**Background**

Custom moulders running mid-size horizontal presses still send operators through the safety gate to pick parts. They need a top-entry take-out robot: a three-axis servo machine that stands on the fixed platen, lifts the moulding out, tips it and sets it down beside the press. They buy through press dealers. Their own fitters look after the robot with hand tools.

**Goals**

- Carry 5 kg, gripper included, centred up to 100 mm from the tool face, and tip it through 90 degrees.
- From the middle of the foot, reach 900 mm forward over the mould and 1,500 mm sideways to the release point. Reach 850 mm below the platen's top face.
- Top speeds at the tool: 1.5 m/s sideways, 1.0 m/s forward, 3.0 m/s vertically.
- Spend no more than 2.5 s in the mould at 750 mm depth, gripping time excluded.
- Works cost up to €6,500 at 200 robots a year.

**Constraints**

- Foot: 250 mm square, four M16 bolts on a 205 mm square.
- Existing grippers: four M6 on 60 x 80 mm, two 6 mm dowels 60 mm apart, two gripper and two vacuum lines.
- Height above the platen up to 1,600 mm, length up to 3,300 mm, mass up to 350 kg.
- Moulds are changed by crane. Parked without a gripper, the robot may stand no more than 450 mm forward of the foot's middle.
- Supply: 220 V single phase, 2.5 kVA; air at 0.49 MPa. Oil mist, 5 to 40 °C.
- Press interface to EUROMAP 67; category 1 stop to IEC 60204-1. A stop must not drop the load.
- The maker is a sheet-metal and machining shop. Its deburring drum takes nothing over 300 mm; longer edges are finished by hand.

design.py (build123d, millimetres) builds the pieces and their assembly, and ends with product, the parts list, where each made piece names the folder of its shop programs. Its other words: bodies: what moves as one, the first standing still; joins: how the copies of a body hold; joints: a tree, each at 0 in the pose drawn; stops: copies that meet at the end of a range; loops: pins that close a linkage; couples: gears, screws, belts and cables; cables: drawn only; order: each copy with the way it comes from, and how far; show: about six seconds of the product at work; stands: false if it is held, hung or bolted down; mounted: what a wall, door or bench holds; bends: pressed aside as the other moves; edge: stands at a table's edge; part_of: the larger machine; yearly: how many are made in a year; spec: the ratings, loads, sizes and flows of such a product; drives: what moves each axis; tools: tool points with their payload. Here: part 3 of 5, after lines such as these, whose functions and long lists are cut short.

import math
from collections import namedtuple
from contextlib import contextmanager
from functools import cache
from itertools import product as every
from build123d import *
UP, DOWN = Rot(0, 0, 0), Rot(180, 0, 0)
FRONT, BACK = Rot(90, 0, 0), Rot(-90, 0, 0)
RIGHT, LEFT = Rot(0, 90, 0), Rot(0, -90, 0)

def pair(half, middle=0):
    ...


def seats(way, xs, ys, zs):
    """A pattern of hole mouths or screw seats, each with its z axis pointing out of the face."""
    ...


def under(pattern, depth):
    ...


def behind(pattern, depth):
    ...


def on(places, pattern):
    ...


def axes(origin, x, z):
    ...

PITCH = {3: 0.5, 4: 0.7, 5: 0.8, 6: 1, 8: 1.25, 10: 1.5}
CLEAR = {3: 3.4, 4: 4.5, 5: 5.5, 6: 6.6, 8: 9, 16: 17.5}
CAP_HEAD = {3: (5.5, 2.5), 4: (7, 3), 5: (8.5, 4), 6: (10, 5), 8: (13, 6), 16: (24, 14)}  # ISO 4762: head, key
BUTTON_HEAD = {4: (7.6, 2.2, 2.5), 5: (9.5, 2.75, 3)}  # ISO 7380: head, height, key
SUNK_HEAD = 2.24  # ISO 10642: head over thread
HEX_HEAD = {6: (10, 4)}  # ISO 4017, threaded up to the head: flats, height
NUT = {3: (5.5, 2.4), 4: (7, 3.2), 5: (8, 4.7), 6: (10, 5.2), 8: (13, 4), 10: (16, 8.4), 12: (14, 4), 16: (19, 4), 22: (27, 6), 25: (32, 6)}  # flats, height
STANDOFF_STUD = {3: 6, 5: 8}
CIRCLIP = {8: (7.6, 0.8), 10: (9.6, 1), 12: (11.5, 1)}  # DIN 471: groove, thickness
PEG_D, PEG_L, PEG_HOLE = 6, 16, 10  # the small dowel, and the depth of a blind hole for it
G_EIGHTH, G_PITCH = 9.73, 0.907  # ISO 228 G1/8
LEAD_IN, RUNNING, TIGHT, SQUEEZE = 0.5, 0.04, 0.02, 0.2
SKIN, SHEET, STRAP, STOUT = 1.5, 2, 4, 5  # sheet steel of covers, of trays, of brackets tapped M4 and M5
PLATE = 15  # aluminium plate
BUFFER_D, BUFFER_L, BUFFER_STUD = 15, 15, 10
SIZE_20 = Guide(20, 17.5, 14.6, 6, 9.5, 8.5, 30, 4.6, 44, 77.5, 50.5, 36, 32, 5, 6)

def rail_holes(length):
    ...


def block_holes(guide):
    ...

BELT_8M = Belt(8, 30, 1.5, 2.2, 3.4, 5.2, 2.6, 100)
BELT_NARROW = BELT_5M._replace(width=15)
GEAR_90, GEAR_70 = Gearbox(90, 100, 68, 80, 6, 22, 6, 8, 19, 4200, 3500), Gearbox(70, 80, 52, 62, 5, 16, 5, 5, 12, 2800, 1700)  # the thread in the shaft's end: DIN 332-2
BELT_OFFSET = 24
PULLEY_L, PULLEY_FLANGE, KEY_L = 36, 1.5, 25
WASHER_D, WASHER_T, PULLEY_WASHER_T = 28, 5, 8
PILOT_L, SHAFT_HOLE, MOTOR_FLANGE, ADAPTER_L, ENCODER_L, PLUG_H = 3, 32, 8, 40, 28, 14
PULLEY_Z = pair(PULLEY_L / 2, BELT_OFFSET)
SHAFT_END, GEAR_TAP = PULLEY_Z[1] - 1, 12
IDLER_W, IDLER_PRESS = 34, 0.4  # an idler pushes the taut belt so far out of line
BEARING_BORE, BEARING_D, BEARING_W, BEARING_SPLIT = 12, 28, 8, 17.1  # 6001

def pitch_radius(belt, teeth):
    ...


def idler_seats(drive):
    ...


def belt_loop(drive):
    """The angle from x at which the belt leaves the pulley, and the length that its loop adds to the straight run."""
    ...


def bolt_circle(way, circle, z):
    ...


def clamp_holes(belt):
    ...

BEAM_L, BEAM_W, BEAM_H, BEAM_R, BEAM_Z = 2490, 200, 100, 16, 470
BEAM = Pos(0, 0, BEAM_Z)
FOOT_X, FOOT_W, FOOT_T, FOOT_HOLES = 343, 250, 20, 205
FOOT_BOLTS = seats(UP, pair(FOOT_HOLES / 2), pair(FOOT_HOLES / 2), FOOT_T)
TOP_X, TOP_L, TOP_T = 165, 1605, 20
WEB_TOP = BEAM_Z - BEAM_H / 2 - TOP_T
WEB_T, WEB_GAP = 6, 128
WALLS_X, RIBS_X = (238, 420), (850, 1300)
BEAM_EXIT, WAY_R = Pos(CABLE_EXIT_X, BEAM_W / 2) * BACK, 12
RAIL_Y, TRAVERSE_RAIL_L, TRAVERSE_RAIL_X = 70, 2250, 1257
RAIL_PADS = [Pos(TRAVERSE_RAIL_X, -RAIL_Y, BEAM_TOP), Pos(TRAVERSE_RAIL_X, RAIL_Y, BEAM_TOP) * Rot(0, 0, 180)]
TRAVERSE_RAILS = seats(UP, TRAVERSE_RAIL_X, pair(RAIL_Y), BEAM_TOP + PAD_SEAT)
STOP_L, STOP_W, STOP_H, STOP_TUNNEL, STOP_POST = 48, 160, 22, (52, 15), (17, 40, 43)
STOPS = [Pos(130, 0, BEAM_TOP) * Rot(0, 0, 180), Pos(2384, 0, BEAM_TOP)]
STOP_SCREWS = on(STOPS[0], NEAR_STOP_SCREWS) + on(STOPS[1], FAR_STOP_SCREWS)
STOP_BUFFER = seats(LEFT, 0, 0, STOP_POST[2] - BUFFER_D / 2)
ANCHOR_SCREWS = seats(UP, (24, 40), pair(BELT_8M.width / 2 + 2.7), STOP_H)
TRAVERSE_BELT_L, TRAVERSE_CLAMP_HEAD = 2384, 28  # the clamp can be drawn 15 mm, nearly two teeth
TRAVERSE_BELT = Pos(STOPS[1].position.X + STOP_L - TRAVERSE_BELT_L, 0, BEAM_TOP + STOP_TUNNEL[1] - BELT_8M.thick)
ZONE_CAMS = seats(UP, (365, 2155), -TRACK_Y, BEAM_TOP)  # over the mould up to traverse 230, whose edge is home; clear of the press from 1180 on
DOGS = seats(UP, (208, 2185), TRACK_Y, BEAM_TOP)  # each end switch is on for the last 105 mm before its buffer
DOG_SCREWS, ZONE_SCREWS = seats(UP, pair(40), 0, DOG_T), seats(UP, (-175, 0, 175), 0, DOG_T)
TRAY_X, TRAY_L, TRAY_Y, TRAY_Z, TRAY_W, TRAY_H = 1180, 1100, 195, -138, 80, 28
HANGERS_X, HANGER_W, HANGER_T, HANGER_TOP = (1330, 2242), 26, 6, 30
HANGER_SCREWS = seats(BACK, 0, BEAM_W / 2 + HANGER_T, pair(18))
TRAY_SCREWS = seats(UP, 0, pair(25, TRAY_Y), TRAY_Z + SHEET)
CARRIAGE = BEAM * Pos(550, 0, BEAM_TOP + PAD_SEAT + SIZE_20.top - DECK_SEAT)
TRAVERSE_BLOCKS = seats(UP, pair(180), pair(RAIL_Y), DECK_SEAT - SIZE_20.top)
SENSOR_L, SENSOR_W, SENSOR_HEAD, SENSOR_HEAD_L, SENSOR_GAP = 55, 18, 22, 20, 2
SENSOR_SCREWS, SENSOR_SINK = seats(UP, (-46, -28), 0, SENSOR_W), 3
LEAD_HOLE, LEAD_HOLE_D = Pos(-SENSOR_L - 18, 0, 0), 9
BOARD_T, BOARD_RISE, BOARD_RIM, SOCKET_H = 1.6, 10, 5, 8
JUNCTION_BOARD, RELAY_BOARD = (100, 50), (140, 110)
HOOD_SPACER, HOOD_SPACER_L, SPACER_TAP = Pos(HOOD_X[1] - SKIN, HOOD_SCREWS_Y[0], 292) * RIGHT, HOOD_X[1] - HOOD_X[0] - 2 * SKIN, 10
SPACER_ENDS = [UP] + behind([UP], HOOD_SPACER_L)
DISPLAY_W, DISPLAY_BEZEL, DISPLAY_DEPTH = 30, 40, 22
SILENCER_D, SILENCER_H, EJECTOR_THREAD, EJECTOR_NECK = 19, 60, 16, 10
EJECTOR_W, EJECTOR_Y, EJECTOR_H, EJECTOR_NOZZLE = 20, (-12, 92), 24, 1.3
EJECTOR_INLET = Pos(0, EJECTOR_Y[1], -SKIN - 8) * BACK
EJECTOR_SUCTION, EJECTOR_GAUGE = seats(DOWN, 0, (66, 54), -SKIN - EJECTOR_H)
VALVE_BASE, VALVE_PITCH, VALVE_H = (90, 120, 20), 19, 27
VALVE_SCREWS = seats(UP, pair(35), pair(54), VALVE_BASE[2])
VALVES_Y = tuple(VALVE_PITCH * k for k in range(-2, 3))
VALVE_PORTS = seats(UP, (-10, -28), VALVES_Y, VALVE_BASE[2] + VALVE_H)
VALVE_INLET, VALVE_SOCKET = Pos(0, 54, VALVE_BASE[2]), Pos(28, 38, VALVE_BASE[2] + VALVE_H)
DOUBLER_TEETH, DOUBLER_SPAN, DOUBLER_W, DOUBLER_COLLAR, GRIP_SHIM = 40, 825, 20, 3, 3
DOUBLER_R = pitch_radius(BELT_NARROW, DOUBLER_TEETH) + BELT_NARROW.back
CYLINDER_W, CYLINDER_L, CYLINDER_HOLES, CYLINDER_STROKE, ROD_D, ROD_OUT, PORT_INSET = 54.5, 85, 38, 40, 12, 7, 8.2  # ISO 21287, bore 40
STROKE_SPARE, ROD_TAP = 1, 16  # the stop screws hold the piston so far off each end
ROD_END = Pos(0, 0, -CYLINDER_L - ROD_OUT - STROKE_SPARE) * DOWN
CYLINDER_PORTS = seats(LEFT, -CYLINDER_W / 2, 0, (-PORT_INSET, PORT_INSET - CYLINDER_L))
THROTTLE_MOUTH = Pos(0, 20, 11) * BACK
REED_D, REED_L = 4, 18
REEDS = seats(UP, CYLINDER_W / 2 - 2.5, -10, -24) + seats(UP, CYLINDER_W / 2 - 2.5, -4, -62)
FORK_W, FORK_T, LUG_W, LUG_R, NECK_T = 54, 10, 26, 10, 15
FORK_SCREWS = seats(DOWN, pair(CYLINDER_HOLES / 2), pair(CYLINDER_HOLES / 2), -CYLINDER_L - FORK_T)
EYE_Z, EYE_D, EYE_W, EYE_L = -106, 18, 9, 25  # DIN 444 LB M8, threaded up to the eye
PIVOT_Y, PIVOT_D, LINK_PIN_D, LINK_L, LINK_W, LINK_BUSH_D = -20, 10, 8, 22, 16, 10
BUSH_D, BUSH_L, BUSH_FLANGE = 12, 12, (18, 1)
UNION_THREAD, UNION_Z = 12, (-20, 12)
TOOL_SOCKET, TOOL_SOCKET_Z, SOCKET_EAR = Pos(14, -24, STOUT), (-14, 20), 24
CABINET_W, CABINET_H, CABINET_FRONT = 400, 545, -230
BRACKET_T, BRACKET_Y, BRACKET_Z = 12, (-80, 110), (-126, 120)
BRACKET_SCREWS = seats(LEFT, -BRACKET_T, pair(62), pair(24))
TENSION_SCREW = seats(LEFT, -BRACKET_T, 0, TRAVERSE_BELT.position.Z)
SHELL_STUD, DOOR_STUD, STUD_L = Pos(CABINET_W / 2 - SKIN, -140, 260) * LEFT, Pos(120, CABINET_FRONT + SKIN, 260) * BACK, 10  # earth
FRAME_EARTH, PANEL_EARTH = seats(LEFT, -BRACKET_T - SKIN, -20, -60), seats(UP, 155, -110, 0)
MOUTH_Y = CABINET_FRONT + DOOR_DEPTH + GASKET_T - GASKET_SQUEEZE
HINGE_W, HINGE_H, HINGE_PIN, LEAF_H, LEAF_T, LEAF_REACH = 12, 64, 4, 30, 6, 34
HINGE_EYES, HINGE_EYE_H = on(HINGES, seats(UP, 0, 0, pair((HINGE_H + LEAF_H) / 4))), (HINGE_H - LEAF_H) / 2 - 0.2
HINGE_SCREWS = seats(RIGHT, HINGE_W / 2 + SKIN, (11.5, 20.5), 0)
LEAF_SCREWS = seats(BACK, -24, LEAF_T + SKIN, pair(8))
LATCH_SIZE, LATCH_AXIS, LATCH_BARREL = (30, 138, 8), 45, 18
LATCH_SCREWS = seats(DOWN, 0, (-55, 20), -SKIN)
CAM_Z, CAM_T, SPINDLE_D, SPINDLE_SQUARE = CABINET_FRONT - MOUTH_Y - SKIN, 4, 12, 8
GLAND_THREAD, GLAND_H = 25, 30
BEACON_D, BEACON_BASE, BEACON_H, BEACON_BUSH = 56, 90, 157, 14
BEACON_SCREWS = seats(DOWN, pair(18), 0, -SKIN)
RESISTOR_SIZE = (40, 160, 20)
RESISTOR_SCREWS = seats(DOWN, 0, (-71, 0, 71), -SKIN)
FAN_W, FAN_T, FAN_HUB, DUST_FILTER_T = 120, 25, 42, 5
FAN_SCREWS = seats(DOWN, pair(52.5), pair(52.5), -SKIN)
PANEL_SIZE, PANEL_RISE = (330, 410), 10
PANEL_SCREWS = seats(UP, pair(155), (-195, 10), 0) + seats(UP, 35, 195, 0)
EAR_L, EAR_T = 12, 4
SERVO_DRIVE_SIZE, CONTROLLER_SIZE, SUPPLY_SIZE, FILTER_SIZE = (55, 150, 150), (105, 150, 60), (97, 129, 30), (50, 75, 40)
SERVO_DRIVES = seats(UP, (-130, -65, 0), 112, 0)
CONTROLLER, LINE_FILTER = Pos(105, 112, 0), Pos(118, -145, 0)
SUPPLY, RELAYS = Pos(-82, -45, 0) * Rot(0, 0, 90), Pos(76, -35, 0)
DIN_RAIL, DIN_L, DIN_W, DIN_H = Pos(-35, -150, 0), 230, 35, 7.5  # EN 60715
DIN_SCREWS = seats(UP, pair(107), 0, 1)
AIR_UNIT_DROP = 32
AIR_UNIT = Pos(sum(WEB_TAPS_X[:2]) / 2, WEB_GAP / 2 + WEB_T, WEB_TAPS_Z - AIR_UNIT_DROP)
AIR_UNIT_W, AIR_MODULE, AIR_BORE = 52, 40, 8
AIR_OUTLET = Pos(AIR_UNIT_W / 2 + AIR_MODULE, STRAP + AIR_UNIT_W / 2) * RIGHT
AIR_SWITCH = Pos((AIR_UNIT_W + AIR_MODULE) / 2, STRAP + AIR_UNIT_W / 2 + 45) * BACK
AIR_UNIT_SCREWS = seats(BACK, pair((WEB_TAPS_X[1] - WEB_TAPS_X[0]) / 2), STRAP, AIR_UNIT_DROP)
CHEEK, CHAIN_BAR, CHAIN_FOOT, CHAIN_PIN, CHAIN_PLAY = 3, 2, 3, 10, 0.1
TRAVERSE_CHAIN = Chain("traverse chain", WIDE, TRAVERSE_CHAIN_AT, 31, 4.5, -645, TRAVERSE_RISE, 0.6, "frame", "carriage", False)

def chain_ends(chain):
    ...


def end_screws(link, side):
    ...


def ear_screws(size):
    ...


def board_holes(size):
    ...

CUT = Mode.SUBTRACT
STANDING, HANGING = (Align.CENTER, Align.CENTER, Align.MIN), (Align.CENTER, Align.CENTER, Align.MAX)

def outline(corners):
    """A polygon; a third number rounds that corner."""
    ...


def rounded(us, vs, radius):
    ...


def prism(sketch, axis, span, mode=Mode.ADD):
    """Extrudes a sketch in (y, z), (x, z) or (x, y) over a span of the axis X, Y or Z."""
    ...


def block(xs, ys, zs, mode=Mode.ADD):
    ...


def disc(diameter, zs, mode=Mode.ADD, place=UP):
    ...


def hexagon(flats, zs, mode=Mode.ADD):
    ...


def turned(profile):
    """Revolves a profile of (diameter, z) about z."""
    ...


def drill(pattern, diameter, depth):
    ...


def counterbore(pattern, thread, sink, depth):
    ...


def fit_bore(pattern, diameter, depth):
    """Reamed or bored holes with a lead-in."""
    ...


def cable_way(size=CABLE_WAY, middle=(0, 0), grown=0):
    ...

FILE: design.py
def make_mounting_panel():
    ears = on(SERVO_DRIVES, ear_screws(SERVO_DRIVE_SIZE)) + on(CONTROLLER, ear_screws(CONTROLLER_SIZE)) + on(SUPPLY, ear_screws(SUPPLY_SIZE)) + on(LINE_FILTER, ear_screws(FILTER_SIZE))
    with BuildPart() as panel:
        prism(rounded(pair(PANEL_SIZE[0] / 2), pair(PANEL_SIZE[1] / 2), 5), "Z", (-STRAP, 0))
        drill(PANEL_SCREWS, CLEAR[5], STRAP)
        drill(under(ears, EAR_T) + under(on(DIN_RAIL, DIN_SCREWS), 1), 4, STRAP)
        drill(on(RELAYS, board_holes(RELAY_BOARD)), 3, STRAP)
        drill(PANEL_EARTH, 4, STRAP)
    return panel.part


def board(size):
    with BuildPart() as laminate:
        Box(*size, BOARD_T, align=STANDING)
        drill(under(board_holes(size), -BOARD_T), 3.2, BOARD_T)
    return laminate.part


def make_junction_board():
    return board(JUNCTION_BOARD)


def make_relay_board():
    return board(RELAY_BOARD)


# ======== Bought: fasteners


def shank(thread, length):
    return [(0, -length), (thread - 1.5 * PITCH[min(thread, 5)], -length), (thread, 0.75 * PITCH[min(thread, 5)] - length)]


def make_cap_screw(thread, length):
    head, key = CAP_HEAD[thread]
    with BuildPart() as screw:
        turned(shank(thread, length) + [(thread, 0), (head, 0), (head, 0.9 * thread), (head - thread / 6, thread), (0, thread)])
        hexagon(key, (0.45 * thread, thread), CUT)
    return screw.part


def make_button_screw(thread, length):
    head, height, key = BUTTON_HEAD[thread]
    with BuildPart() as screw:
        with BuildSketch(Plane.XZ):
            with BuildLine():
                Polyline((0.45 * thread, height), (0, height), *[(d / 2, z) for d, z in shank(thread, length)], (thread / 2, 0), (head / 2, 0), (head / 2, 0.15 * height))
                RadiusArc((0.45 * thread, height), (head / 2, 0.15 * height), 0.6 * head)
            make_face()
        revolve(axis=Axis.Z)
        hexagon(key, (0.4 * height, height), CUT)
    return screw.part


def make_sunk_screw(thread, length):
    cone = (SUNK_HEAD - 1) * thread / 2
    with BuildPart() as screw:
        turned(shank(thread, length) + [(thread, -cone), (SUNK_HEAD * thread, 0), (0, 0)])
        hexagon(thread * 5 / 8, (-0.7 * cone, 0), CUT)
    return screw.part

def make_hex_screw(thread, length):
    flats, height = HEX_HEAD[thread]
    with BuildPart() as screw:
        turned(shank(thread, length) + [(thread, 0), (flats - 0.1, 0), (1.2 * flats, 0.06 * flats), (1.2 * flats, height - 0.06 * flats), (flats - 0.1, height), (0, height)])
        hexagon(flats, (-length, height), Mode.INTERSECT)
    return screw.part


def make_nut(thread):
    flats, height = NUT[thread]
    with BuildPart() as nut:
        turned([(thread, 0), (flats - 0.1, 0), (1.2 * flats, 0.06 * flats), (1.2 * flats, height - 0.06 * flats), (flats - 0.1, height), (thread, height)])
        hexagon(flats, (0, height), Mode.INTERSECT)
    return nut.part


def make_standoff(thread, length):
    with BuildPart() as standoff:
        hexagon(NUT[thread][0], (0, length))
        disc(thread, (-STANDOFF_STUD[thread], 0))
        disc(thread, (length - STANDOFF_STUD[thread], length), CUT)
    return standoff.part


def make_hood_spacer():
    with BuildPart() as spacer:
        hexagon(NUT[4][0], (-HOOD_SPACER_L, 0))
        drill(SPACER_ENDS, 4, SPACER_TAP)
    return spacer.part


def make_dowel(diameter, length):
    with BuildPart() as dowel:
        disc(diameter, (0, length))
        chamfer(dowel.edges().filter_by(GeomType.CIRCLE), diameter / 10)
    return dowel.part


def make_circlip(size):
    groove, thickness = CIRCLIP[size]
    with BuildPart() as ring:
        with BuildSketch():
            with Locations((0, 0.3)):
                Circle(groove / 2 + 1.5)
            with Locations(*every(pair(2.8), [-groove / 2 - 0.8])):
                Circle(1.7)
                Circle(0.7, mode=CUT)
            Circle(groove / 2, mode=CUT)
            Rectangle(2.4, size, align=(Align.CENTER, Align.MAX), mode=CUT)
        extrude(amount=thickness)
    return ring.part


def make_key(width):
    with BuildPart() as key:
        with BuildSketch():
            SlotOverall(KEY_L, width)
        extrude(amount=width)
    return key.part


def make_buffer():
    with BuildPart() as buffer:
        disc(BUFFER_D, (0, BUFFER_L))
        fillet(buffer.edges().sort_by(Axis.Z)[-1], 2)
        disc(6, (-BUFFER_STUD, 0))
    return buffer.part


# ======== Bought: guides, bearings and drives


def rail_section(guide, play=0):
    side, waist, height = guide.width / 2 + play, guide.waist / 2 + play, guide.height
    half = [(side, 0), (side, 0.45 * height), (waist, 0.58 * height), (waist, 0.68 * height), (side, 0.8 * height), (side, height - 1), (side - 1, height + play)]
    return outline(half + [(-u, v) for u, v in half[::-1]])


def make_rail(guide, length):
    with BuildPart() as rail:
        prism(rail_section(guide), "X", pair(length / 2))
        with Locations(*under(rail_holes(length), -guide.height)):
            CounterBoreHole(guide.hole / 2, guide.head / 2, guide.sink, guide.height)
    return rail.part


def make_guide_block(guide):
    with BuildPart() as runner:
        block(pair(guide.steel_l / 2), pair(guide.block_w / 2), (guide.gap, guide.top))
        prism(rounded(pair(guide.block_w / 2 - 0.5), (guide.gap, guide.top - 0.5), 2), "X", pair(guide.block_l / 2))
        prism(rail_section(guide, RUNNING), "X", pair(guide.block_l / 2), CUT)
        disc(5, (0, 6), place=Pos(guide.block_l / 2, 0, guide.top - 6) * RIGHT)  # grease nipple
        drill(block_holes(guide), guide.screw, guide.deep)
    return runner.part


def make_bearing_ring(bore, outside, width=BEARING_W):
    with BuildPart() as ring:
        disc(outside, (0, width))
        disc(bore, (0, width), CUT)
    return ring.part


def make_bush():
    flange, wall = BUSH_FLANGE
    with BuildPart() as bush:
        turned([(PIVOT_D, wall), (PIVOT_D, wall - BUSH_L), (BUSH_D - 0.4, wall - BUSH_L), (BUSH_D, wall + 0.6 - BUSH_L), (BUSH_D, 0), (flange, 0), (flange, wall)])
    return bush.part


def key_seat(gear):
    return axes((0, gear.shaft / 2 - gear.key / 2 - 0.5, BELT_OFFSET), (0, 0, 1), (0, 1, 0))


def gear_output(gear, play, mode):
    """Output journal and planet carrier, or the room for them."""
    disc(gear.shaft + 5 + 2 * play, (-PLATE - 15, PULLEY_Z[0]), mode)
    disc(0.65 * gear.size + 2 * play, (-PLATE - gear.length + ADAPTER_L + 1 - play, -PLATE - 15 + play), mode)


def gear_input(gear, play, mode):
    """Clamping hub and sun pinion, or the room for them."""
    rear = -PLATE - gear.length
    disc(0.4 * gear.size + 2 * play, (rear + PILOT_L + 1 - play, rear + ADAPTER_L + play), mode)
    disc(0.15 * gear.size + 2 * play, (rear + ADAPTER_L, rear + ADAPTER_L + 14 + play), mode)
    disc(0.5 * gear.size + 2 * play, (rear + 25 - play, rear + 35 + play), mode)


def make_gear_housing(drive):
    gear, motor, rear = drive.gear, drive.motor, -PLATE - drive.gear.length
    with BuildPart() as housing:
        disc(gear.pilot - RUNNING, (-PLATE, PILOT_L - PLATE))
        chamfer(housing.edges().sort_by(Axis.Z)[-1], LEAD_IN)
        disc(gear.size, (rear + ADAPTER_L, -PLATE))
        prism(rounded(pair(motor.size / 2), pair(motor.size / 2), 6), "Z", (rear, rear + ADAPTER_L))
        disc(motor.pilot + RUNNING, (rear, rear + PILOT_L + 1), CUT)
        gear_output(gear, RUNNING, CUT)
        gear_input(gear, RUNNING, CUT)
        drill(bolt_circle(UP, gear.circle, -PLATE), gear.screw, GEAR_TAP)
        drill(bolt_circle(DOWN, motor.circle, rear), motor.screw, GEAR_TAP)
    return housing.part


def make_gear_output(drive):
    gear = drive.gear
    with BuildPart() as output:
        gear_output(gear, 0, Mode.ADD)
        disc(gear.shaft, (0, SHAFT_END))
        chamfer(output.edges().sort_by(Axis.Z)[-1], LEAD_IN)
        add(key_seat(gear) * make_key(gear.key), mode=CUT)
        drill([Pos(0, 0, SHAFT_END)], gear.thread, gear.tap)
        gear_input(gear, 0.3, CUT)
    return output.part


def motor_shaft(motor, span, mode):
    """The motor's shaft end with its key, or the bore for it."""
    disc(motor.shaft, span, mode)
    block(pair(motor.screw / 2 + 0.5), (0, (motor.shaft + motor.screw) / 2), span, mode)


def make_gear_input(drive):
    rear = -PLATE - drive.gear.length
    with BuildPart() as hub:
        gear_input(drive.gear, 0, Mode.ADD)
        with Locations((0, 0, rear)):
            motor_shaft(drive.motor, (0, drive.motor.shaft_l + 0.2), CUT)
    return hub.part


def rotor(motor, play, mode):
    disc(motor.shaft + 2 * play, (-motor.length - motor.brake - ENCODER_L / 2 - play, motor.shaft_l), mode)
    disc(motor.size / 2 + 20 * play, (20 - motor.length - play, -20 + play), mode)


def motor_plugs(motor):
    """Where the power cable, the encoder cable and a brake's cable end."""
    return seats(BACK, 0, motor.size / 2 + PLUG_H, (16 - motor.length, -motor.length - motor.brake - ENCODER_L / 2, -motor.length - motor.brake / 2))


def motor_barrel(motor, span):
    with BuildSketch() as section:
        Rectangle(motor.size, motor.size)
        with GridLocations(motor.size, motor.size, 2, 2):
            RectangleRounded(0.35 * motor.size, 0.35 * motor.size, motor.screw + 1, mode=CUT)
    prism(section.sketch, "Z", span)


def make_motor_case(motor):
    with BuildPart() as case:
        motor_barrel(motor, (-motor.length, 0))
        prism(rounded(pair(motor.size / 2), pair(motor.size / 2), 6), "Z", (-MOTOR_FLANGE, 0))
        disc(motor.pilot, (0, PILOT_L))
        chamfer(case.edges().sort_by(Axis.Z)[-1], LEAD_IN)
        with Locations(motor_plugs(motor)[0]):
            Box(22, 22, PLUG_H, align=HANGING)
        rotor(motor, RUNNING, CUT)
        drill(bolt_circle(UP, motor.circle, 0), CLEAR[motor.screw], MOTOR_FLANGE)
    return case.part


def make_motor_rotor(motor):
    with BuildPart() as shaft:
        rotor(motor, 0, Mode.ADD)
        chamfer(shaft.edges().sort_by(Axis.Z)[-1], LEAD_IN)
        motor_shaft(motor, (8, motor.shaft_l - 2), Mode.ADD)
    return shaft.part


def make_motor_brake(motor):
    with BuildPart() as brake:
        motor_barrel(motor, (-motor.length - motor.brake, -motor.length))
        with Locations(motor_plugs(motor)[2]):
            Box(14, 14, PLUG_H, align=HANGING)
        rotor(motor, RUNNING, CUT)
    return brake.part


def make_encoder(motor):
    front, half = -motor.length - motor.brake, 0.32 * motor.size
    with BuildPart() as encoder:
        prism(rounded(pair(half), pair(motor.size / 2 - 2), 8), "Z", (front - ENCODER_L, front))
        fillet(encoder.faces().sort_by(Axis.Z)[0].edges(), 3)
        with Locations(motor_plugs(motor)[1]):
            Box(18, 18, PLUG_H + 2, align=HANGING)
        rotor(motor, RUNNING, CUT)
    return encoder.part


def toothed_wheel(belt, teeth, length):
    radius = pitch_radius(belt, teeth) + belt.back - belt.thick
    with BuildSketch() as rim:
        Circle(radius)
        with PolarLocations(radius, teeth):
            SlotOverall(2 * belt.tooth + 0.4, belt.root + 0.1, mode=CUT)  # HTD grooves
    prism(rim.sketch, "Z", pair(belt.width / 2 + 1))
    for side in (-1, 1):
        disc(2 * radius + 2, (side * (belt.width / 2 + 1), side * (belt.width / 2 + 1 + PULLEY_FLANGE)))
    disc(1.5 * radius, pair(length / 2))


def make_drive_pulley(drive):
    gear = drive.gear
    with BuildPart() as pulley:
        toothed_wheel(drive.belt, drive.teeth, PULLEY_L)
        fit_bore([DOWN * Pos(0, 0, PULLEY_L / 2)], gear.shaft + RUNNING / 2, PULLEY_L)
        block(pair(gear.key / 2), (0, (gear.shaft + gear.key) / 2 - 0.2), pair(PULLEY_L / 2), CUT)
    return pulley.part


def make_doubler_pulley():
    with BuildPart() as pulley:
        toothed_wheel(BELT_NARROW, DOUBLER_TEETH, DOUBLER_W)
        disc(BEARING_D - 4, pair(DOUBLER_W / 2), CUT)
        fit_bore([Pos(0, 0, DOUBLER_W / 2), DOWN * Pos(0, 0, DOUBLER_W / 2)], BEARING_D - TIGHT, BEARING_W)
    return pulley.part


def toothed_strip(belt, length):
    tooth = [(-belt.root / 2, 0), (-belt.tip / 2, -belt.tooth), (belt.tip / 2, -belt.tooth), (belt.root / 2, 0)]
    teeth = [((k + 0.5) * belt.pitch + u, v) for k in range(length // belt.pitch) for u, v in tooth]
    return outline([(0, belt.thick), (0, 0), *teeth, (length, 0), (length, belt.thick)])


def make_belt_run(belt, length):  # an open belt from clamp to clamp; its travelling loop is drawn on top of it
    with BuildPart() as run:
        prism(toothed_strip(belt, length), "Y", pair(belt.width / 2))
    return run.part


def make_belt_loop(drive):  # under one idler, over the pulley and under the other idler; no teeth
    belt, back = drive.belt, pitch_radius(drive.belt, drive.teeth) + drive.belt.back
    (x, y, _), radius, leave = idler_seats(drive)[1].position, belt.idler / 2, belt_loop(drive)[0]
    with BuildPart() as loop:
        with BuildSketch():
            with BuildLine():
                for depth in (0, belt.thick):
                    over = CenterArc((0, 0), back - depth, leave, 90 - leave)
                    below = CenterArc((x, y), radius + depth, 180 + leave, 90 - leave)
                    Line(over @ 0, below @ 0)
                Line((x, y - radius), (x, y - radius - belt.thick))
                mirror(about=Plane.YZ)
            make_face()
            split(bisect_by=Plane((0, 0.3 - drive.drop, 0), z_dir=(0, 1, 0)))
        extrude(amount=belt.width / 2, both=True)
    return loop.part


def make_doubler_belt():  # no teeth where it lies on the pulleys
    inner, run = DOUBLER_R - BELT_NARROW.thick, DOUBLER_SPAN - 6 * BELT_NARROW.pitch
    with BuildPart() as belt:
        with BuildSketch():
            SlotCenterToCenter(DOUBLER_SPAN, 2 * DOUBLER_R)
            SlotCenterToCenter(DOUBLER_SPAN, 2 * inner, mode=CUT)
            with PolarLocations(0, 2):
                add(Pos(-run / 2, inner) * toothed_strip(BELT_NARROW, run))
        extrude(amount=BELT_NARROW.width / 2, both=True)
    return belt.part


# ======== Bought: cable chains


def chain_joints(link, eye_x, pin_x):
    """Outer cheeks with their holes, inner cheeks with their pins, and the cables' passage."""
    side, room = link.width / 2, link.height + 6 * CHAIN_PLAY
    inner = side - CHEEK - CHAIN_PLAY
    if eye_x is not None:
        disc(link.height, pair(side), place=Pos(eye_x, 0))
        disc(room, pair(side - CHEEK), CUT, Pos(eye_x, 0))
        disc(CHAIN_PIN + 2 * CHAIN_PLAY, pair(side), CUT, Pos(eye_x, 0))
    if pin_x is not None:
        for way in (-1, 1):
            disc(room, (way * inner, way * side), CUT, Pos(pin_x, 0))
            disc(link.height, (way * (side - 2 * CHEEK), way * inner), place=Pos(pin_x, 0))
            disc(CHAIN_PIN, (way * inner, way * side), place=Pos(pin_x, 0))


def make_chain_link(link):  # without the stops that limit its bend
    span = pair(link.bar / 2, link.pitch / 2)
    with BuildPart() as piece:
        block(span, pair(link.height / 2), pair(link.width / 2))
        block(span, pair(link.height / 2 - CHAIN_BAR), pair(link.width / 2 - 2 * CHEEK), CUT)
        for way in (-1, 1):
            block((0, span[0]), pair(link.height / 2), (way * (link.width / 2 - CHEEK), way * link.width / 2))
        chain_joints(link, 0, link.pitch)
    return piece.part


def make_chain_end(link, side):
    """The bracket with pins (side -1) or with holes (side 1)."""
    half = link.height / 2
    with BuildPart() as bracket:
        for way in (-1, 1):
            block((side * (link.pitch - link.bar) / 2, side * link.end), pair(half), (way * (link.width / 2 - 2 * CHEEK), way * link.width / 2))
        block((side * (half + 2), side * link.end), (-half - CHAIN_FOOT, CHAIN_BAR - half), pair(link.width / 2))
        chain_joints(link, *((0, None) if side > 0 else (None, 0)))
        drill(end_screws(link, side), CLEAR[5], CHAIN_BAR + CHAIN_FOOT)
    return bracket.part


# ======== Bought: air


def piston(play, above, below, mode):
    """Piston and rod, or the room that they sweep."""
    disc(40 - 2 * RUNNING + 2 * play, (-31 - below, -17 + above), mode)
    disc(ROD_D + 2 * play, (ROD_END.position.Z, -17), mode)


def make_cylinder_body():
    half = CYLINDER_W / 2
    with BuildPart() as body:
        with BuildSketch():
            RectangleRounded(CYLINDER_W, CYLINDER_W, 7)
            with GridLocations(0, CYLINDER_W, 1, 2):
                RectangleRounded(22, 7, 3, mode=CUT)
            with Locations(*[(reed.position.X, reed.position.Y) for reed in REEDS]):
                Circle(REED_D / 2, mode=CUT)
                Rectangle(half, 3.2, align=(Align.MIN, Align.CENTER), mode=CUT)
        extrude(amount=-CYLINDER_L)
        piston(RUNNING, STROKE_SPARE, CYLINDER_STROKE - STROKE_SPARE, CUT)
        disc(30, (PORT_INSET - 3 - CYLINDER_L, 3 - PORT_INSET), CUT)
        drill(CYLINDER_PORTS, G_EIGHTH, 7)
        drill(CYLINDER_PORTS, 4, half - 10)
        drill(under(FORK_SCREWS, FORK_T), 5.3, CYLINDER_L)
    return body.part


def make_cylinder_rod():
    with BuildPart() as rod:
        piston(0, 0, 0, Mode.ADD)
        drill([ROD_END], 8, ROD_TAP)
    return rod.part


def make_eye_bolt():
    with BuildPart() as bolt:
        Sphere(EYE_D / 2)
        disc(8, (0, EYE_L))
        block(pair(EYE_W / 2), pair(EYE_D), pair(EYE_L), Mode.INTERSECT)
        disc(LINK_PIN_D, pair(EYE_W), CUT, RIGHT)
    return bolt.part


def make_throttle():
    with BuildPart() as elbow:
        turned([(0, -5.5), (G_EIGHTH, -5.5), (G_EIGHTH, 0), (12, 0), (12, 18), (4, 18), (4, 21), (9, 21), (9, 25), (0, 25)])
        hexagon(13, (0, 4))
        disc(10.5, (-THROTTLE_MOUTH.position.Y, 0), place=THROTTLE_MOUTH)
        drill([THROTTLE_MOUTH], 6, THROTTLE_MOUTH.position.Y + 3)
        disc(4, (-5.5, THROTTLE_MOUTH.position.Z), CUT)
    return elbow.part


def make_reed_switch():
    with BuildPart() as switch:
        disc(REED_D, pair(REED_L / 2))
    return switch.part


def make_union():
    with BuildPart() as union:
        disc(UNION_THREAD, UNION_Z)
        chamfer(union.edges().filter_by(GeomType.CIRCLE), 1)
        hexagon(NUT[UNION_THREAD][0], (0, 5))
        disc(6, UNION_Z, CUT)
    return union.part


def make_valve_block():
    width, _, base = VALVE_BASE
    with BuildPart() as manifold:
        Box(*VALVE_BASE, align=STANDING)
        for y in VALVES_Y:
            prism(rounded(pair(width / 2 - 3), pair(VALVE_PITCH / 2 - 0.5, y), 2), "Z", (base, base + VALVE_H))
        drill(VALVE_PORTS[:6], 6, 12)
        drill([VALVE_INLET], 10, 14)
        drill(VALVE_SCREWS, CLEAR[4], base)
    return manifold.part


def make_ejector():  # the jet crosses the suction chamber and leaves through the neck and the silencer
    with BuildPart() as ejector:
        prism(rounded(pair(EJECTOR_W / 2), EJECTOR_Y, 2), "Z", (-SKIN - EJECTOR_H, -SKIN))
        disc(EJECTOR_THREAD, (-SKIN, EJECTOR_NECK))
        for diameter, span in ((6, (0, -14)), (EJECTOR_NOZZLE, (-14, -22)), (9, (-22, -42)), (3, (-42, -EJECTOR_Y[1]))):  # inlet, nozzle, chamber, diffuser
            disc(diameter, span, CUT, EJECTOR_INLET)
        drill([EJECTOR_SUCTION], 6, 16)
        drill([EJECTOR_GAUGE], 4, 16)
        disc(8, (EJECTOR_INLET.position.Z - 4, EJECTOR_NECK), CUT)
        drill([Pos(0, 0, EJECTOR_NECK)], G_EIGHTH, 8)
    return ejector.part


def make_silencer():  # its wall is porous; drawn with four slots
    with BuildPart() as silencer:
        body = [(12, 12), (SILENCER_D, 12), (SILENCER_D, 22), (17, 22), (17, 44), (SILENCER_D, 44), (SILENCER_D, SILENCER_H - 2), (15, SILENCER_H), (0, SILENCER_H)]
        turned([(0, 50), (6, 50), (6, -6), (G_EIGHTH, -6), (G_EIGHTH, 0), (12, 0)] + body)
        with Locations((0, 0, 33)), PolarLocations(0, 2, angular_range=180):
            Box(SILENCER_D, 1.5, 18, mode=CUT)
    return silencer.part


def make_display():
    half = DISPLAY_W / 2
    with BuildPart() as display:
        prism(rounded(pair(DISPLAY_BEZEL / 2), pair(DISPLAY_BEZEL / 2), 2), "Z", (0, 8))
        block((-13, 2), pair(12), (7.5, 8), CUT)
        for y in (-8, 0, 8):
            disc(5, (8, 9), place=Pos(10, y))
        block(pair(half), pair(half), (-DISPLAY_DEPTH, 0))
        prism(outline([(-half - 0.7, -SKIN), (-half, -6), (half, -6), (half + 0.7, -SKIN)]), "Y", pair(5))  # panel catches
    return display.part


def make_air_unit():  # shut-off valve, filter-regulator, then non-return valve and pressure switch
    half, reach = AIR_UNIT_W / 2, AIR_OUTLET.position.X
    with BuildPart() as unit:
        turned([(0, -125), (10, -125), (10, -110), (30, -108), (44, -95), (44, 22), (34, 24), (34, 70), (0, 70)])
        block(pair(half), pair(half), pair(22))
        block(pair(reach), pair(AIR_MODULE / 2), pair(AIR_MODULE / 2))
        disc(42, (half, half + 22), place=BACK)
        disc(30, (0, 38), place=Pos(-AIR_SWITCH.position.X, 0) * BACK)
        drill([RIGHT * Pos(0, 0, reach), LEFT * Pos(0, 0, reach)], 10, 14)
        disc(AIR_BORE, pair(reach), CUT, RIGHT)  # drawn with its valves open
    with BuildPart() as mounted:
        prism(rounded(pair(65), (-16, AIR_UNIT_DROP + 12), 4), "Y", (0, STRAP))
        add(Pos(0, STRAP + half, 0) * unit.part)
        with Locations(AIR_SWITCH):
            Box(23, 23, 30, align=HANGING)
        drill(AIR_UNIT_SCREWS, CLEAR[6], STRAP)
    return mounted.part


# ======== Bought: electrics and cabinet fittings


def make_sensor_body():
    with BuildPart() as body:
        block((-SENSOR_L, -SENSOR_HEAD_L), pair(SENSOR_W / 2), (0, SENSOR_W))
        counterbore(SENSOR_SCREWS, 3, SENSOR_SINK, SENSOR_W)
    return body.part


def make_sensor_head():  # it senses on top (traverse), at its tip (crosswise home) or at its side (all others); one shape for the three versions
    with BuildPart() as head:
        prism(rounded(pair(SENSOR_HEAD / 2), (0, SENSOR_HEAD), 1.5), "X", (-SENSOR_HEAD_L, 0))
    return head.part


def make_tool_socket():  # M12 A-coded to IEC 61076-2-101, for the gripper's two part switches
    low, high = TOOL_SOCKET_Z
    with BuildPart() as socket:
        turned([(0, low + 8), (8.2, low + 8), (8.2, low), (UNION_THREAD, low), (UNION_THREAD, 0), (18, 0), (18, high - 5), (9, high), (0, high)])
    return socket.part


def make_hinge_eye():
    half, back = HINGE_W / 2, MOUTH_Y - CABINET_FRONT + LEAF_T
    with BuildPart() as eye:
        block(pair(half), (0, back), pair(HINGE_EYE_H / 2))
        disc(HINGE_W, pair(HINGE_EYE_H / 2))
        disc(HINGE_PIN, pair(HINGE_H), CUT)
        drill(under(HINGE_SCREWS, SKIN), 4, 8)
    return eye.part


def make_hinge_leaf():
    with BuildPart() as leaf:
        prism(rounded((-LEAF_REACH, 0), pair(LEAF_H / 2), 3), "Y", (0, LEAF_T))
        disc(HINGE_W - 1, pair(LEAF_H / 2))
        disc(HINGE_PIN + 0.1, pair(LEAF_H), CUT)
        drill(under(LEAF_SCREWS, SKIN), 4, 5.2)
    return leaf.part


def make_hinge_pin():
    with BuildPart() as pin:
        disc(HINGE_PIN, pair(HINGE_H / 2))
        disc(HINGE_PIN + 3, (HINGE_H / 2 - 0.1, HINGE_H / 2 + 1.5))
    return pin.part


def make_latch_body():
    width, length, height = LATCH_SIZE
    with BuildPart() as body:
        prism(rounded(pair(width / 2), pair(length / 2), 4), "Z", (0, height))
        disc(LATCH_BARREL, (CAM_Z + 0.1, 0), place=Pos(0, LATCH_AXIS))
        disc(SPINDLE_D + 0.1, (CAM_Z, height), CUT, Pos(0, LATCH_AXIS))
        drill(under(LATCH_SCREWS, SKIN), 4, 6)
    return body.part


def make_latch_handle():
    top = LATCH_SIZE[2]
    with BuildPart() as handle:
        prism(rounded(pair(10), (-100, 14), 5), "Z", (top + 0.1, top + 7))
        disc(SPINDLE_D, (CAM_Z, top + 1))
        block(pair(SPINDLE_SQUARE / 2), pair(SPINDLE_SQUARE / 2), (CAM_Z - CAM_T + 0.5, CAM_Z))
        disc(4, (CAM_Z - CAM_T, CAM_Z + 7), CUT)
    return handle.part


def make_latch_cam():
    with BuildPart() as cam:
        prism(rounded((-22, 9), pair(9), 5), "Z", (CAM_Z - CAM_T, CAM_Z))
        prism(outline([(-2, CAM_Z), (-11, CAM_Z - CAM_T), (11, CAM_Z - CAM_T), (2, CAM_Z)]), "X", pair(25), Mode.INTERSECT)  # ramps draw the door onto its gasket
        block(pair(SPINDLE_SQUARE / 2), pair(SPINDLE_SQUARE / 2), (CAM_Z - CAM_T + 0.5, CAM_Z), CUT)
        disc(CLEAR[4], (CAM_Z - CAM_T, CAM_Z), CUT)
    return cam.part


def make_gland():
    with BuildPart() as gland:
        turned([(12, -10), (GLAND_THREAD, -10), (GLAND_THREAD, 22), (28, 22), (26, 27), (19, GLAND_H), (12, GLAND_H)])
        hexagon(30, (0, 6))
        hexagon(30, (11, 22))
        disc(12, (0, GLAND_H), CUT)
    return gland.part


def make_grommet(size, wall):
    with BuildPart() as grommet:
        prism(cable_way(size, grown=2), "Z", (-wall - 1.5, 1.5))
        prism(cable_way(size, grown=3), "Z", (-wall, 0), CUT)
        prism(cable_way(size), "Z", (-wall, 0))
        prism(cable_way(size, grown=-1.5), "Z", (-wall - 1.5, 1.5), CUT)
    return grommet.part


def make_edge_trim(size):
    with BuildPart() as trim:
        add(make_grommet(size, SKIN))
        split(bisect_by=Plane((0, size[1] / 2 - 60, 0), z_dir=(0, 1, 0)))
    return trim.part


def make_lead_grommet(wall):
    with BuildPart() as grommet:
        turned([(4.5, 1.5), (12, 1.5), (12, 0), (LEAD_HOLE_D, 0), (LEAD_HOLE_D, -wall), (LEAD_HOLE_D + 1, -wall), (LEAD_HOLE_D - 1, -wall - 1.5), (4.5, -wall - 1.5)])
    return grommet.part


def make_beacon_base():
    with BuildPart() as base:
        disc(BEACON_D, (0, BEACON_BASE))
        disc(BEACON_BUSH - 0.4, (-4, 0))
        disc(8, (-4, 20), CUT)
        disc(BEACON_D - 6, (23, BEACON_BASE), CUT)
        drill(under(BEACON_SCREWS, SKIN), 4, 10)
    return base.part


def make_beacon_lens():
    with BuildPart() as lens:
        disc(BEACON_D, (BEACON_BASE, BEACON_H))
        fillet(lens.edges().sort_by(Axis.Z)[-1], 5)
        disc(BEACON_D - 6, (BEACON_BASE, BEACON_H - 4), CUT)
    return lens.part


def make_panel_unit(size):
    """A drive, controller, supply or filter: a vented case with two ears."""
    width, length, height = size
    with BuildPart() as unit:
        Box(*size, align=STANDING)
        chamfer(unit.faces().sort_by(Axis.Z)[-1].edges(), 1.5)
        with Locations((0, 0, 0.45 * height)), GridLocations(width, 10, 2, length // 10 - 2):
            Box(4, 4, height / 2, mode=CUT)
        prism(rounded(pair(width / 2 - 5), pair(length / 2 + EAR_L), 3), "Z", (0, EAR_T))
        drill(ear_screws(size), CLEAR[4], EAR_T)
    return unit.part


def make_din_rail():
    half = [(13.5, 0), (13.5, DIN_H - 1), (DIN_W / 2, DIN_H - 1), (DIN_W / 2, DIN_H), (12.5, DIN_H), (12.5, 1)]
    with BuildPart() as rail:
        prism(outline(half + [(-u, v) for u, v in half[::-1]]), "X", pair(DIN_L / 2))
        drill(DIN_SCREWS, CLEAR[4], 1)
    return rail.part


def make_din_unit(size):
    """A breaker, contactor, relay or row of terminals that clips onto the rail."""
    (width, length, height), edge = size, DIN_W / 2
    foot = [(edge + 0.1, DIN_H), (edge + 0.1, DIN_H - 1), (edge - 0.5, DIN_H - 1), (edge + 0.5, 3), (length / 2, 3)]
    half = foot + [(length / 2, 0.7 * height), (0.28 * length, 0.7 * height), (0.28 * length, height)]
    with BuildPart() as unit:
        prism(outline(half + [(-u, v) for u, v in half[::-1]]), "X", pair(width / 2))
    return unit.part


def make_resistor():
    with BuildPart() as resistor:
        Box(*RESISTOR_SIZE, align=STANDING)
        with Locations((0, 0, RESISTOR_SIZE[2])), GridLocations(6, 0, 5, 1):
            Box(3, RESISTOR_SIZE[1], 4, mode=CUT)
        drill(under(RESISTOR_SCREWS, SKIN), 4, 8)
    return resistor.part


def make_fan_frame():
    with BuildPart() as frame:
        prism(rounded(pair(FAN_W / 2), pair(FAN_W / 2), 6), "Z", (0, FAN_T))
        disc(FAN_W - 4, (0, FAN_T), CUT)
        with PolarLocations(0, 2, angular_range=180):
            Box(FAN_W, 5, 3, align=STANDING)
        turned([(0, 0), (FAN_HUB, 0), (FAN_HUB, 3), (8, 3), (8, 8), (30, 8), (30, 18), (0, 18)])
        drill(under(FAN_SCREWS, SKIN), 4.3, FAN_T)
    return frame.part


def make_fan_rotor():
    with BuildPart() as wheel:
        with PolarLocations(FAN_HUB / 2 - 3, 7), Locations(Pos(0, 0, 14) * Rot(40, 0, 0)):
            Box(37, 22, 1.5, align=(Align.MIN, Align.CENTER, Align.CENTER))
        turned([(8.1, 4), (FAN_HUB, 4), (FAN_HUB, FAN_T - 1), (0, FAN_T - 1), (0, 18.1), (31, 18.1), (31, 7.9), (8.1, 7.9)])
    return wheel.part


def make_dust_filter():  # the frame without its mat
    with BuildPart() as frame:
        with BuildSketch():
            RectangleRounded(FAN_W, FAN_W, 6)
            with GridLocations(32, 32, 3, 3):
                Rectangle(30, 30, mode=CUT)
        extrude(amount=DUST_FILTER_T)
        drill(under(FAN_SCREWS, SKIN), CLEAR[4], DUST_FILTER_T)
    return frame.part


def make_earth_stud():
    with BuildPart() as stud:
        disc(13, (0, 1))  # the flange is the bare seat for the lug
        disc(5, (0, STUD_L))
    return stud.part


# ======== Assembly: every copy with its place and body, in the order in which it is fitted
# Screws and nuts outside the cabinet are set with medium threadlocker, except those of covers and belt tensioners.

PLACES, BODIES, JOINS, JOINTS, COUPLES, LOOPS, BENDS, STOPPED, BENCHES = {}, {}, [], [], [], [], [], [], [[]]
X, Y, Z = Vector(1, 0, 0), Vector(0, 1, 0), Vector(0, 0, 1)


def listed(vector):
    return [round(value, 4) + 0 for value in vector]


def aim(place, way=Z):
    return (place * Pos(way)).position - place.position


def step(names, way, travel):
    BENCHES[-1].append({"put": names, "from": listed(way), "travel": travel})
    return names


def lay(names, how):
    BENCHES[-1].append({"put": names, "in_place": how})
    return names


def join(firsts, seconds, how):
    JOINS.extend([first, second, how] for first, second in every(firsts, seconds))


def joint(name, kind, base, body, place, way=Z, **more):
    JOINTS.append({"name": name, "type": kind, "on": base, "moves": body, "at": listed(place.position), "axis": listed(aim(place, way)), **more})


@contextmanager
def aside(name, *moves):
    """What is fitted inside is built on a bench; the moves lead from its place outward."""
    BENCHES.append([])
    yield
    steps = BENCHES.pop()
    BENCHES[-1] += [{"group": name, "steps": steps}, {"put": ["@" + name], "path": [listed(move) for move in moves]}]


class Site(namedtuple("Site", "body datum")):
    """Copies of one body, placed from one datum."""

    def at(self, place):
        return Site(self.body, self.datum * place)

    def add(self, name, places=UP):
        known = PLACES.setdefault(name, [])
        places = on(self.datum, places if isinstance(places, list) else [places])
        names = [f"{name}-{len(known) + k + 1}" for k in range(len(places))]
        known += places
        BODIES.setdefault(self.body, []).extend(names)
        return names

    def reach_in(self, name, pattern, clear=60):
        """Fits copies inside the cabinet, through its door."""
        BENCHES[-1].append({"put": self.add(name, pattern), "path": [listed(aim(self.datum * pattern[0]) * clear), listed(Y * -400)]})

    def put(self, name, places=UP, way=None, travel=60):
        """Fits copies from a side of the product, or each along the axis of its seat."""
        ways = {}
        for place in places if isinstance(places, list) else [places]:
            ways.setdefault(tuple(listed(aim(self.datum * place) if way is None else way)), []).append(place)
        return [copy for side, group in ways.items() for copy in step(self.add(name, group), side, travel)]

    def screw(self, size, pattern, head="Cap"):
        return self.put(f"{head} screw {size}", pattern, travel=int(size.split("x")[1]) + 12)


def fit_rail(site, name, places, guide, length, screw=16):
    site.put(name, places)
    site.screw(f"M{guide.screw}x{screw}", on(places, under(rail_holes(length), guide.sink - guide.height)))


def fit_dowels(site, pattern, host):
    join(site.put("Small dowel", under(pattern, PEG_L / 2), travel=25), host, "press")


def fit_dogs(site, name, places, screws, length=10):
    site.put(name, places)
    site.screw(f"M4x{length}", on(places, screws), "Sunk")


def fit_sensor(site, place):
    step(site.add("Proximity switch", place) + site.add("Sensing head", place), aim(site.datum * place), 40)
    site.screw("M3x20", on(place, under(SENSOR_SCREWS, SENSOR_SINK)))


def fit_pin(site, name):
    pin = site.put(name)
    site.put("Nut M10", behind([UP], PLATE), travel=20)
    return pin


def fit_wheel(site, name, body, pin, middle, width):
    """A wheel on two ball bearings, kept on its pin by a circlip."""
    hub, axis = Site(body, site.datum * Pos(0, 0, middle)), aim(site.datum)
    with aside(body, axis * 60):
        wheel = hub.put(name)
        for side in (UP, DOWN):
            seat = side * Pos(0, 0, width / 2 - BEARING_W)
            inner, outer = Site(site.body, hub.datum).add("Bearing inner ring", seat), hub.add("Bearing outer ring", seat)
            step(inner + outer, aim(hub.datum * side), 20)
            join(inner, pin, "press")  # a push fit between collar and circlip
            join(outer, wheel, "press")
    join(site.put("Circlip 12", Pos(0, 0, middle + width / 2), travel=10), pin, "snap")
    joint(body, "hinge", site.body, body, hub.datum)
    return wheel


def fit_servo(site, axis, drive, clocking):
    """Gearbox, motor and idler pins on their plate."""
    gear, motor, name, way = drive.gear, drive.motor, axis.capitalize(), aim(site.datum)
    fast, slow, flange = Site(f"{axis} rotor", site.datum), Site(f"{axis} pulley", site.datum), Pos(0, 0, -PLATE - gear.length) * Rot(0, 0, clocking)
    pins = [fit_pin(site.at(seat), "Idler pin") for seat in idler_seats(drive)]
    housing, hub, output = site.add(f"{name} gearbox"), fast.add(f"{name} gearbox input", Rot(0, 0, clocking)), slow.add(f"{name} gearbox output")
    step(housing + hub + output, -way, 80)
    site.screw(f"M{gear.screw}x16", bolt_circle(UP, gear.circle, -7))
    case = [copy for part in ["motor", "encoder"] + ["brake"] * bool(motor.brake) for copy in site.add(f"{name} {part}", flange)]
    shaft = fast.add(f"{name} rotor", flange)
    step(case + shaft, -way, 60)
    site.screw(f"M{motor.screw}x16", on(flange, bolt_circle(DOWN, motor.circle, -MOTOR_FLANGE)))
    joint(slow.body, "hinge", site.body, slow.body, site.datum * Pos(0, 0, -PLATE))
    joint(fast.body, "hinge", site.body, fast.body, site.datum * flange)
    return pins


def fit_wheels(site, axis, drive, pins, sense):
    """Pulley and idlers; sense is the way that the idlers turn when the axis advances."""
    name, slow = axis.capitalize(), Site(f"{axis} pulley", site.datum)
    slow.put(f"Key {drive.gear.key}", key_seat(drive.gear), travel=15)
    pulley = slow.put(f"{name} pulley", Pos(0, 0, BELT_OFFSET))
    washer, thick, head, length = ("Pulley washer", PULLEY_WASHER_T, "Cap", 25) if drive.gear == GEAR_90 else ("Shaft washer", WASHER_T, "Sunk", 16)
    slow.put(washer, Pos(0, 0, PULLEY_Z[1]))
    slow.screw(f"M{drive.gear.thread}x{length}", Pos(0, 0, PULLEY_Z[1] + thick), head)
    kind = "Traverse idler" if axis == "traverse" else "Idler"
    idlers = [fit_wheel(site.at(seat), kind, f"{axis} idler {k + 1}", pins[k], BELT_OFFSET, IDLER_W) for k, seat in enumerate(idler_seats(drive))]
    BENDS.extend([f"{name} belt-1", *wheel] for wheel in idlers)
    for k, wheel in enumerate(idlers if axis != "traverse" else []):
        COUPLES.append({"follows": f"{axis} idler {k + 1}", "drive": axis, "ratio": sense * 360 / (math.pi * drive.belt.idler), "between": wheel + [f"{name} belt-1"], "friction": True})
    loop = lay(site.add(f"{name} belt loop", Pos(0, 0, BELT_OFFSET)), "threaded")  # part of the open belt, which is threaded before its second end is clamped
    COUPLES.append({"follows": slow.body, "drive": axis, "ratio": -sense * 360 / (drive.teeth * drive.belt.pitch), "between": pulley + [f"{name} belt-1"], "belt": loop[0]})
    COUPLES.append({"follows": f"{axis} rotor", "drive": slow.body, "ratio": drive.ratio, "between": [f"{name} gearbox input-1", f"{name} gearbox output-1"], "unit": True})


def fit_clamp(site, belt, clamp="Belt clamp", plate="Clamp plate"):
    site.put(clamp, way=-aim(site.datum))
    site.put(plate, Pos(0, 0, belt.thick - SQUEEZE))
    site.screw("M4x16", under(clamp_holes(belt), SQUEEZE - belt.thick - STRAP))


def fit_tensioner(site, size, pattern, grip, way, head="Hex"):
    """Screws that draw a belt tight, each locked by a nut behind its plate."""
    site.put("Nut M6", behind(pattern, grip), way, 40)
    site.screw(size, pattern, head)


def fit_board(site, name, size):
    site.put("Standoff M3x10", board_holes(size), travel=15)
    site.put(name, Pos(0, 0, BOARD_RISE))
    site.screw("M3x6", under(board_holes(size), -BOARD_RISE - BOARD_T))


@cache
def chain_pins(chain, travel=0):
    """Pin and heading of every link and of the last bracket, when that has moved on by the travel."""

    def laid(start, slope):
        pins, x, y = [], 0, 0
        for k in range(chain.count):
            heading = slope + (180 + chain.camber - slope) * min(1, max(0, (k - start) / chain.bend))
            pins.append((x, y, heading))
            x, y = x + chain.link.pitch * math.cos(math.radians(heading)), y + chain.link.pitch * math.sin(math.radians(heading))
        return pins + [(x, y, 180)]

    start, slope = chain.count / 3, 0
    for _ in range(200):
        x, y, _ = laid(start, slope)[-1]
        slope += 0.5 * math.degrees((chain.rise - y) / (chain.link.pitch * (start + chain.bend / 2)))
        start += 0.5 * (chain.reach + travel - x) / (2 * chain.link.pitch)
    return laid(start, slope)


@cache
def chain_links(chain):
    return [Site(f"{chain.name} {k + 1}", chain.start * Pos(x, y) * Rot(0, 0, heading)) for k, (x, y, heading) in enumerate(chain_pins(chain)[:-1])]


def chain_turns(chain, travel=0):
    headings = [0] + [heading for _, _, heading in chain_pins(chain, travel)[:-1]]
    return [b - a for a, b in zip(headings, headings[1:])]


def fit_chain_end(chain, end, nuts=False):
    site, pattern = Site((chain.first, chain.last)[end], chain_ends(chain)[end]), end_screws(chain.link, 2 * end - 1)
    site.put(f"{chain.link.name} {('pin', 'eye')[end]} bracket", way=aim(site.datum, Y))
    site.screw("M5x12", pattern, "Button")
    if nuts:
        site.put("Nut M5", behind(pattern, CHAIN_BAR + CHAIN_FOOT + SHEET), travel=10)

def fit_chain(chain):
    links, names = chain_links(chain), []
    for k, (link, turn) in enumerate(zip(links, chain_turns(chain))):
        names += link.add(f"{chain.link.name} link")
        joint(link.body, "hinge", links[k - 1].body if k else chain.first, link.body, link.datum, range=[round(min(0, -turn) - 1, 1), round(chain.link.swing - turn, 1)], limp=True)
    lay(names[::2], "opened")
    lay(names[1::2], "opened")
    LOOPS.append({"between": [links[-1].body, chain.last], "at": listed(chain_ends(chain)[1].position), "axis": listed(aim(chain.start))})


def build_frame():
    ground, beam = Site("frame", Pos()), Site("frame", BEAM)
    foot = ground.put("Foot", Pos(FOOT_X, 0))
    walls = ground.put("Pedestal wall", seats(UP, WALLS_X, 0, WEB_TOP))
    sides = ground.put("Pedestal side", Pos(0, -WEB_GAP / 2 - WEB_T), -Y)
    inside = ground.put("Belly", UP, Y, 220) + ground.put("Inner rib", Pos(RIBS_X[0], 0, WEB_TOP), Y, 150) + ground.put("Outer rib", Pos(RIBS_X[1], 0, WEB_TOP), Y, 150)
    sides += ground.put("Pedestal side", Pos(0, WEB_GAP / 2), Y, 80)
    top, tube = ground.put("Top plate", Pos(TOP_X + TOP_L / 2, 0, WEB_TOP)), beam.put("Beam")
    join(sides, foot + walls + inside + top, "weld")
    join(walls, foot, "weld")
    join(tube, top + beam.put("Beam end plate", UP, -X) + beam.put("Rail pad", RAIL_PADS), "weld")
    ground.put("Foot bolt", on(Pos(FOOT_X, 0), FOOT_BOLTS))
    join(beam.put("Nose cap", Pos(BEAM_L, 0), X), tube, "glue")
    join(beam.put("Beam grommet", BEAM_EXIT), tube, "snap")
    fit_rail(beam, "Traverse rail", TRAVERSE_RAILS, SIZE_20, TRAVERSE_RAIL_L, 20)
    Site("carriage", CARRIAGE).put("Guide block 20", TRAVERSE_BLOCKS, -X, 850)
    fit_dogs(beam, "Switch dog", DOGS, DOG_SCREWS)
    fit_dogs(beam, "Zone cam", ZONE_CAMS, ZONE_SCREWS)
    hangers = seats(UP, HANGERS_X, 0, 0)
    beam.put("Tray hanger", hangers, Y)
    beam.screw("M6x12", on(hangers, HANGER_SCREWS))
    beam.put("Chain tray", Pos(TRAY_X, TRAY_Y, TRAY_Z), travel=220)
    beam.screw("M5x8", on(hangers, TRAY_SCREWS), "Button")
    fit_chain_end(TRAVERSE_CHAIN, 0, nuts=True)
    with aside("traverse belt", Z * 80):
        beam.put("Traverse belt", TRAVERSE_BELT)
        fit_clamp(beam.at(TRAVERSE_BELT), BELT_8M, "Traverse clamp", "Traverse clamp plate")
        beam.put("Belt anchor", TRAVERSE_BELT * Pos(TRAVERSE_BELT_L - STOP_L, 0), -Z)
        beam.put("End stop", STOPS[1])
        beam.screw("M5x20", on(STOPS[1], ANCHOR_SCREWS))
    beam.put("Near stop", STOPS[0])
    beam.screw("M6x20", under(STOP_SCREWS, 10))
    beam.put("Buffer", on(STOPS, STOP_BUFFER), travel=30)
    beam.put("Cabinet bracket", UP, -X)
    beam.screw("M8x25", BRACKET_SCREWS, "Sunk")
    fit_tensioner(beam, "M6x40", TENSION_SCREW, BRACKET_T, Z)
    ground.put("Air unit", AIR_UNIT, Y)
    ground.screw("M6x12", on(AIR_UNIT, AIR_UNIT_SCREWS))


def fit_drive(site, axis, drive, clocking, sense):
    with aside(f"{axis} drive", Z * 160):
        site.put(f"{axis.capitalize()} upright")
        fit_wheels(site, axis, drive, fit_servo(site, axis, drive, clocking), sense)
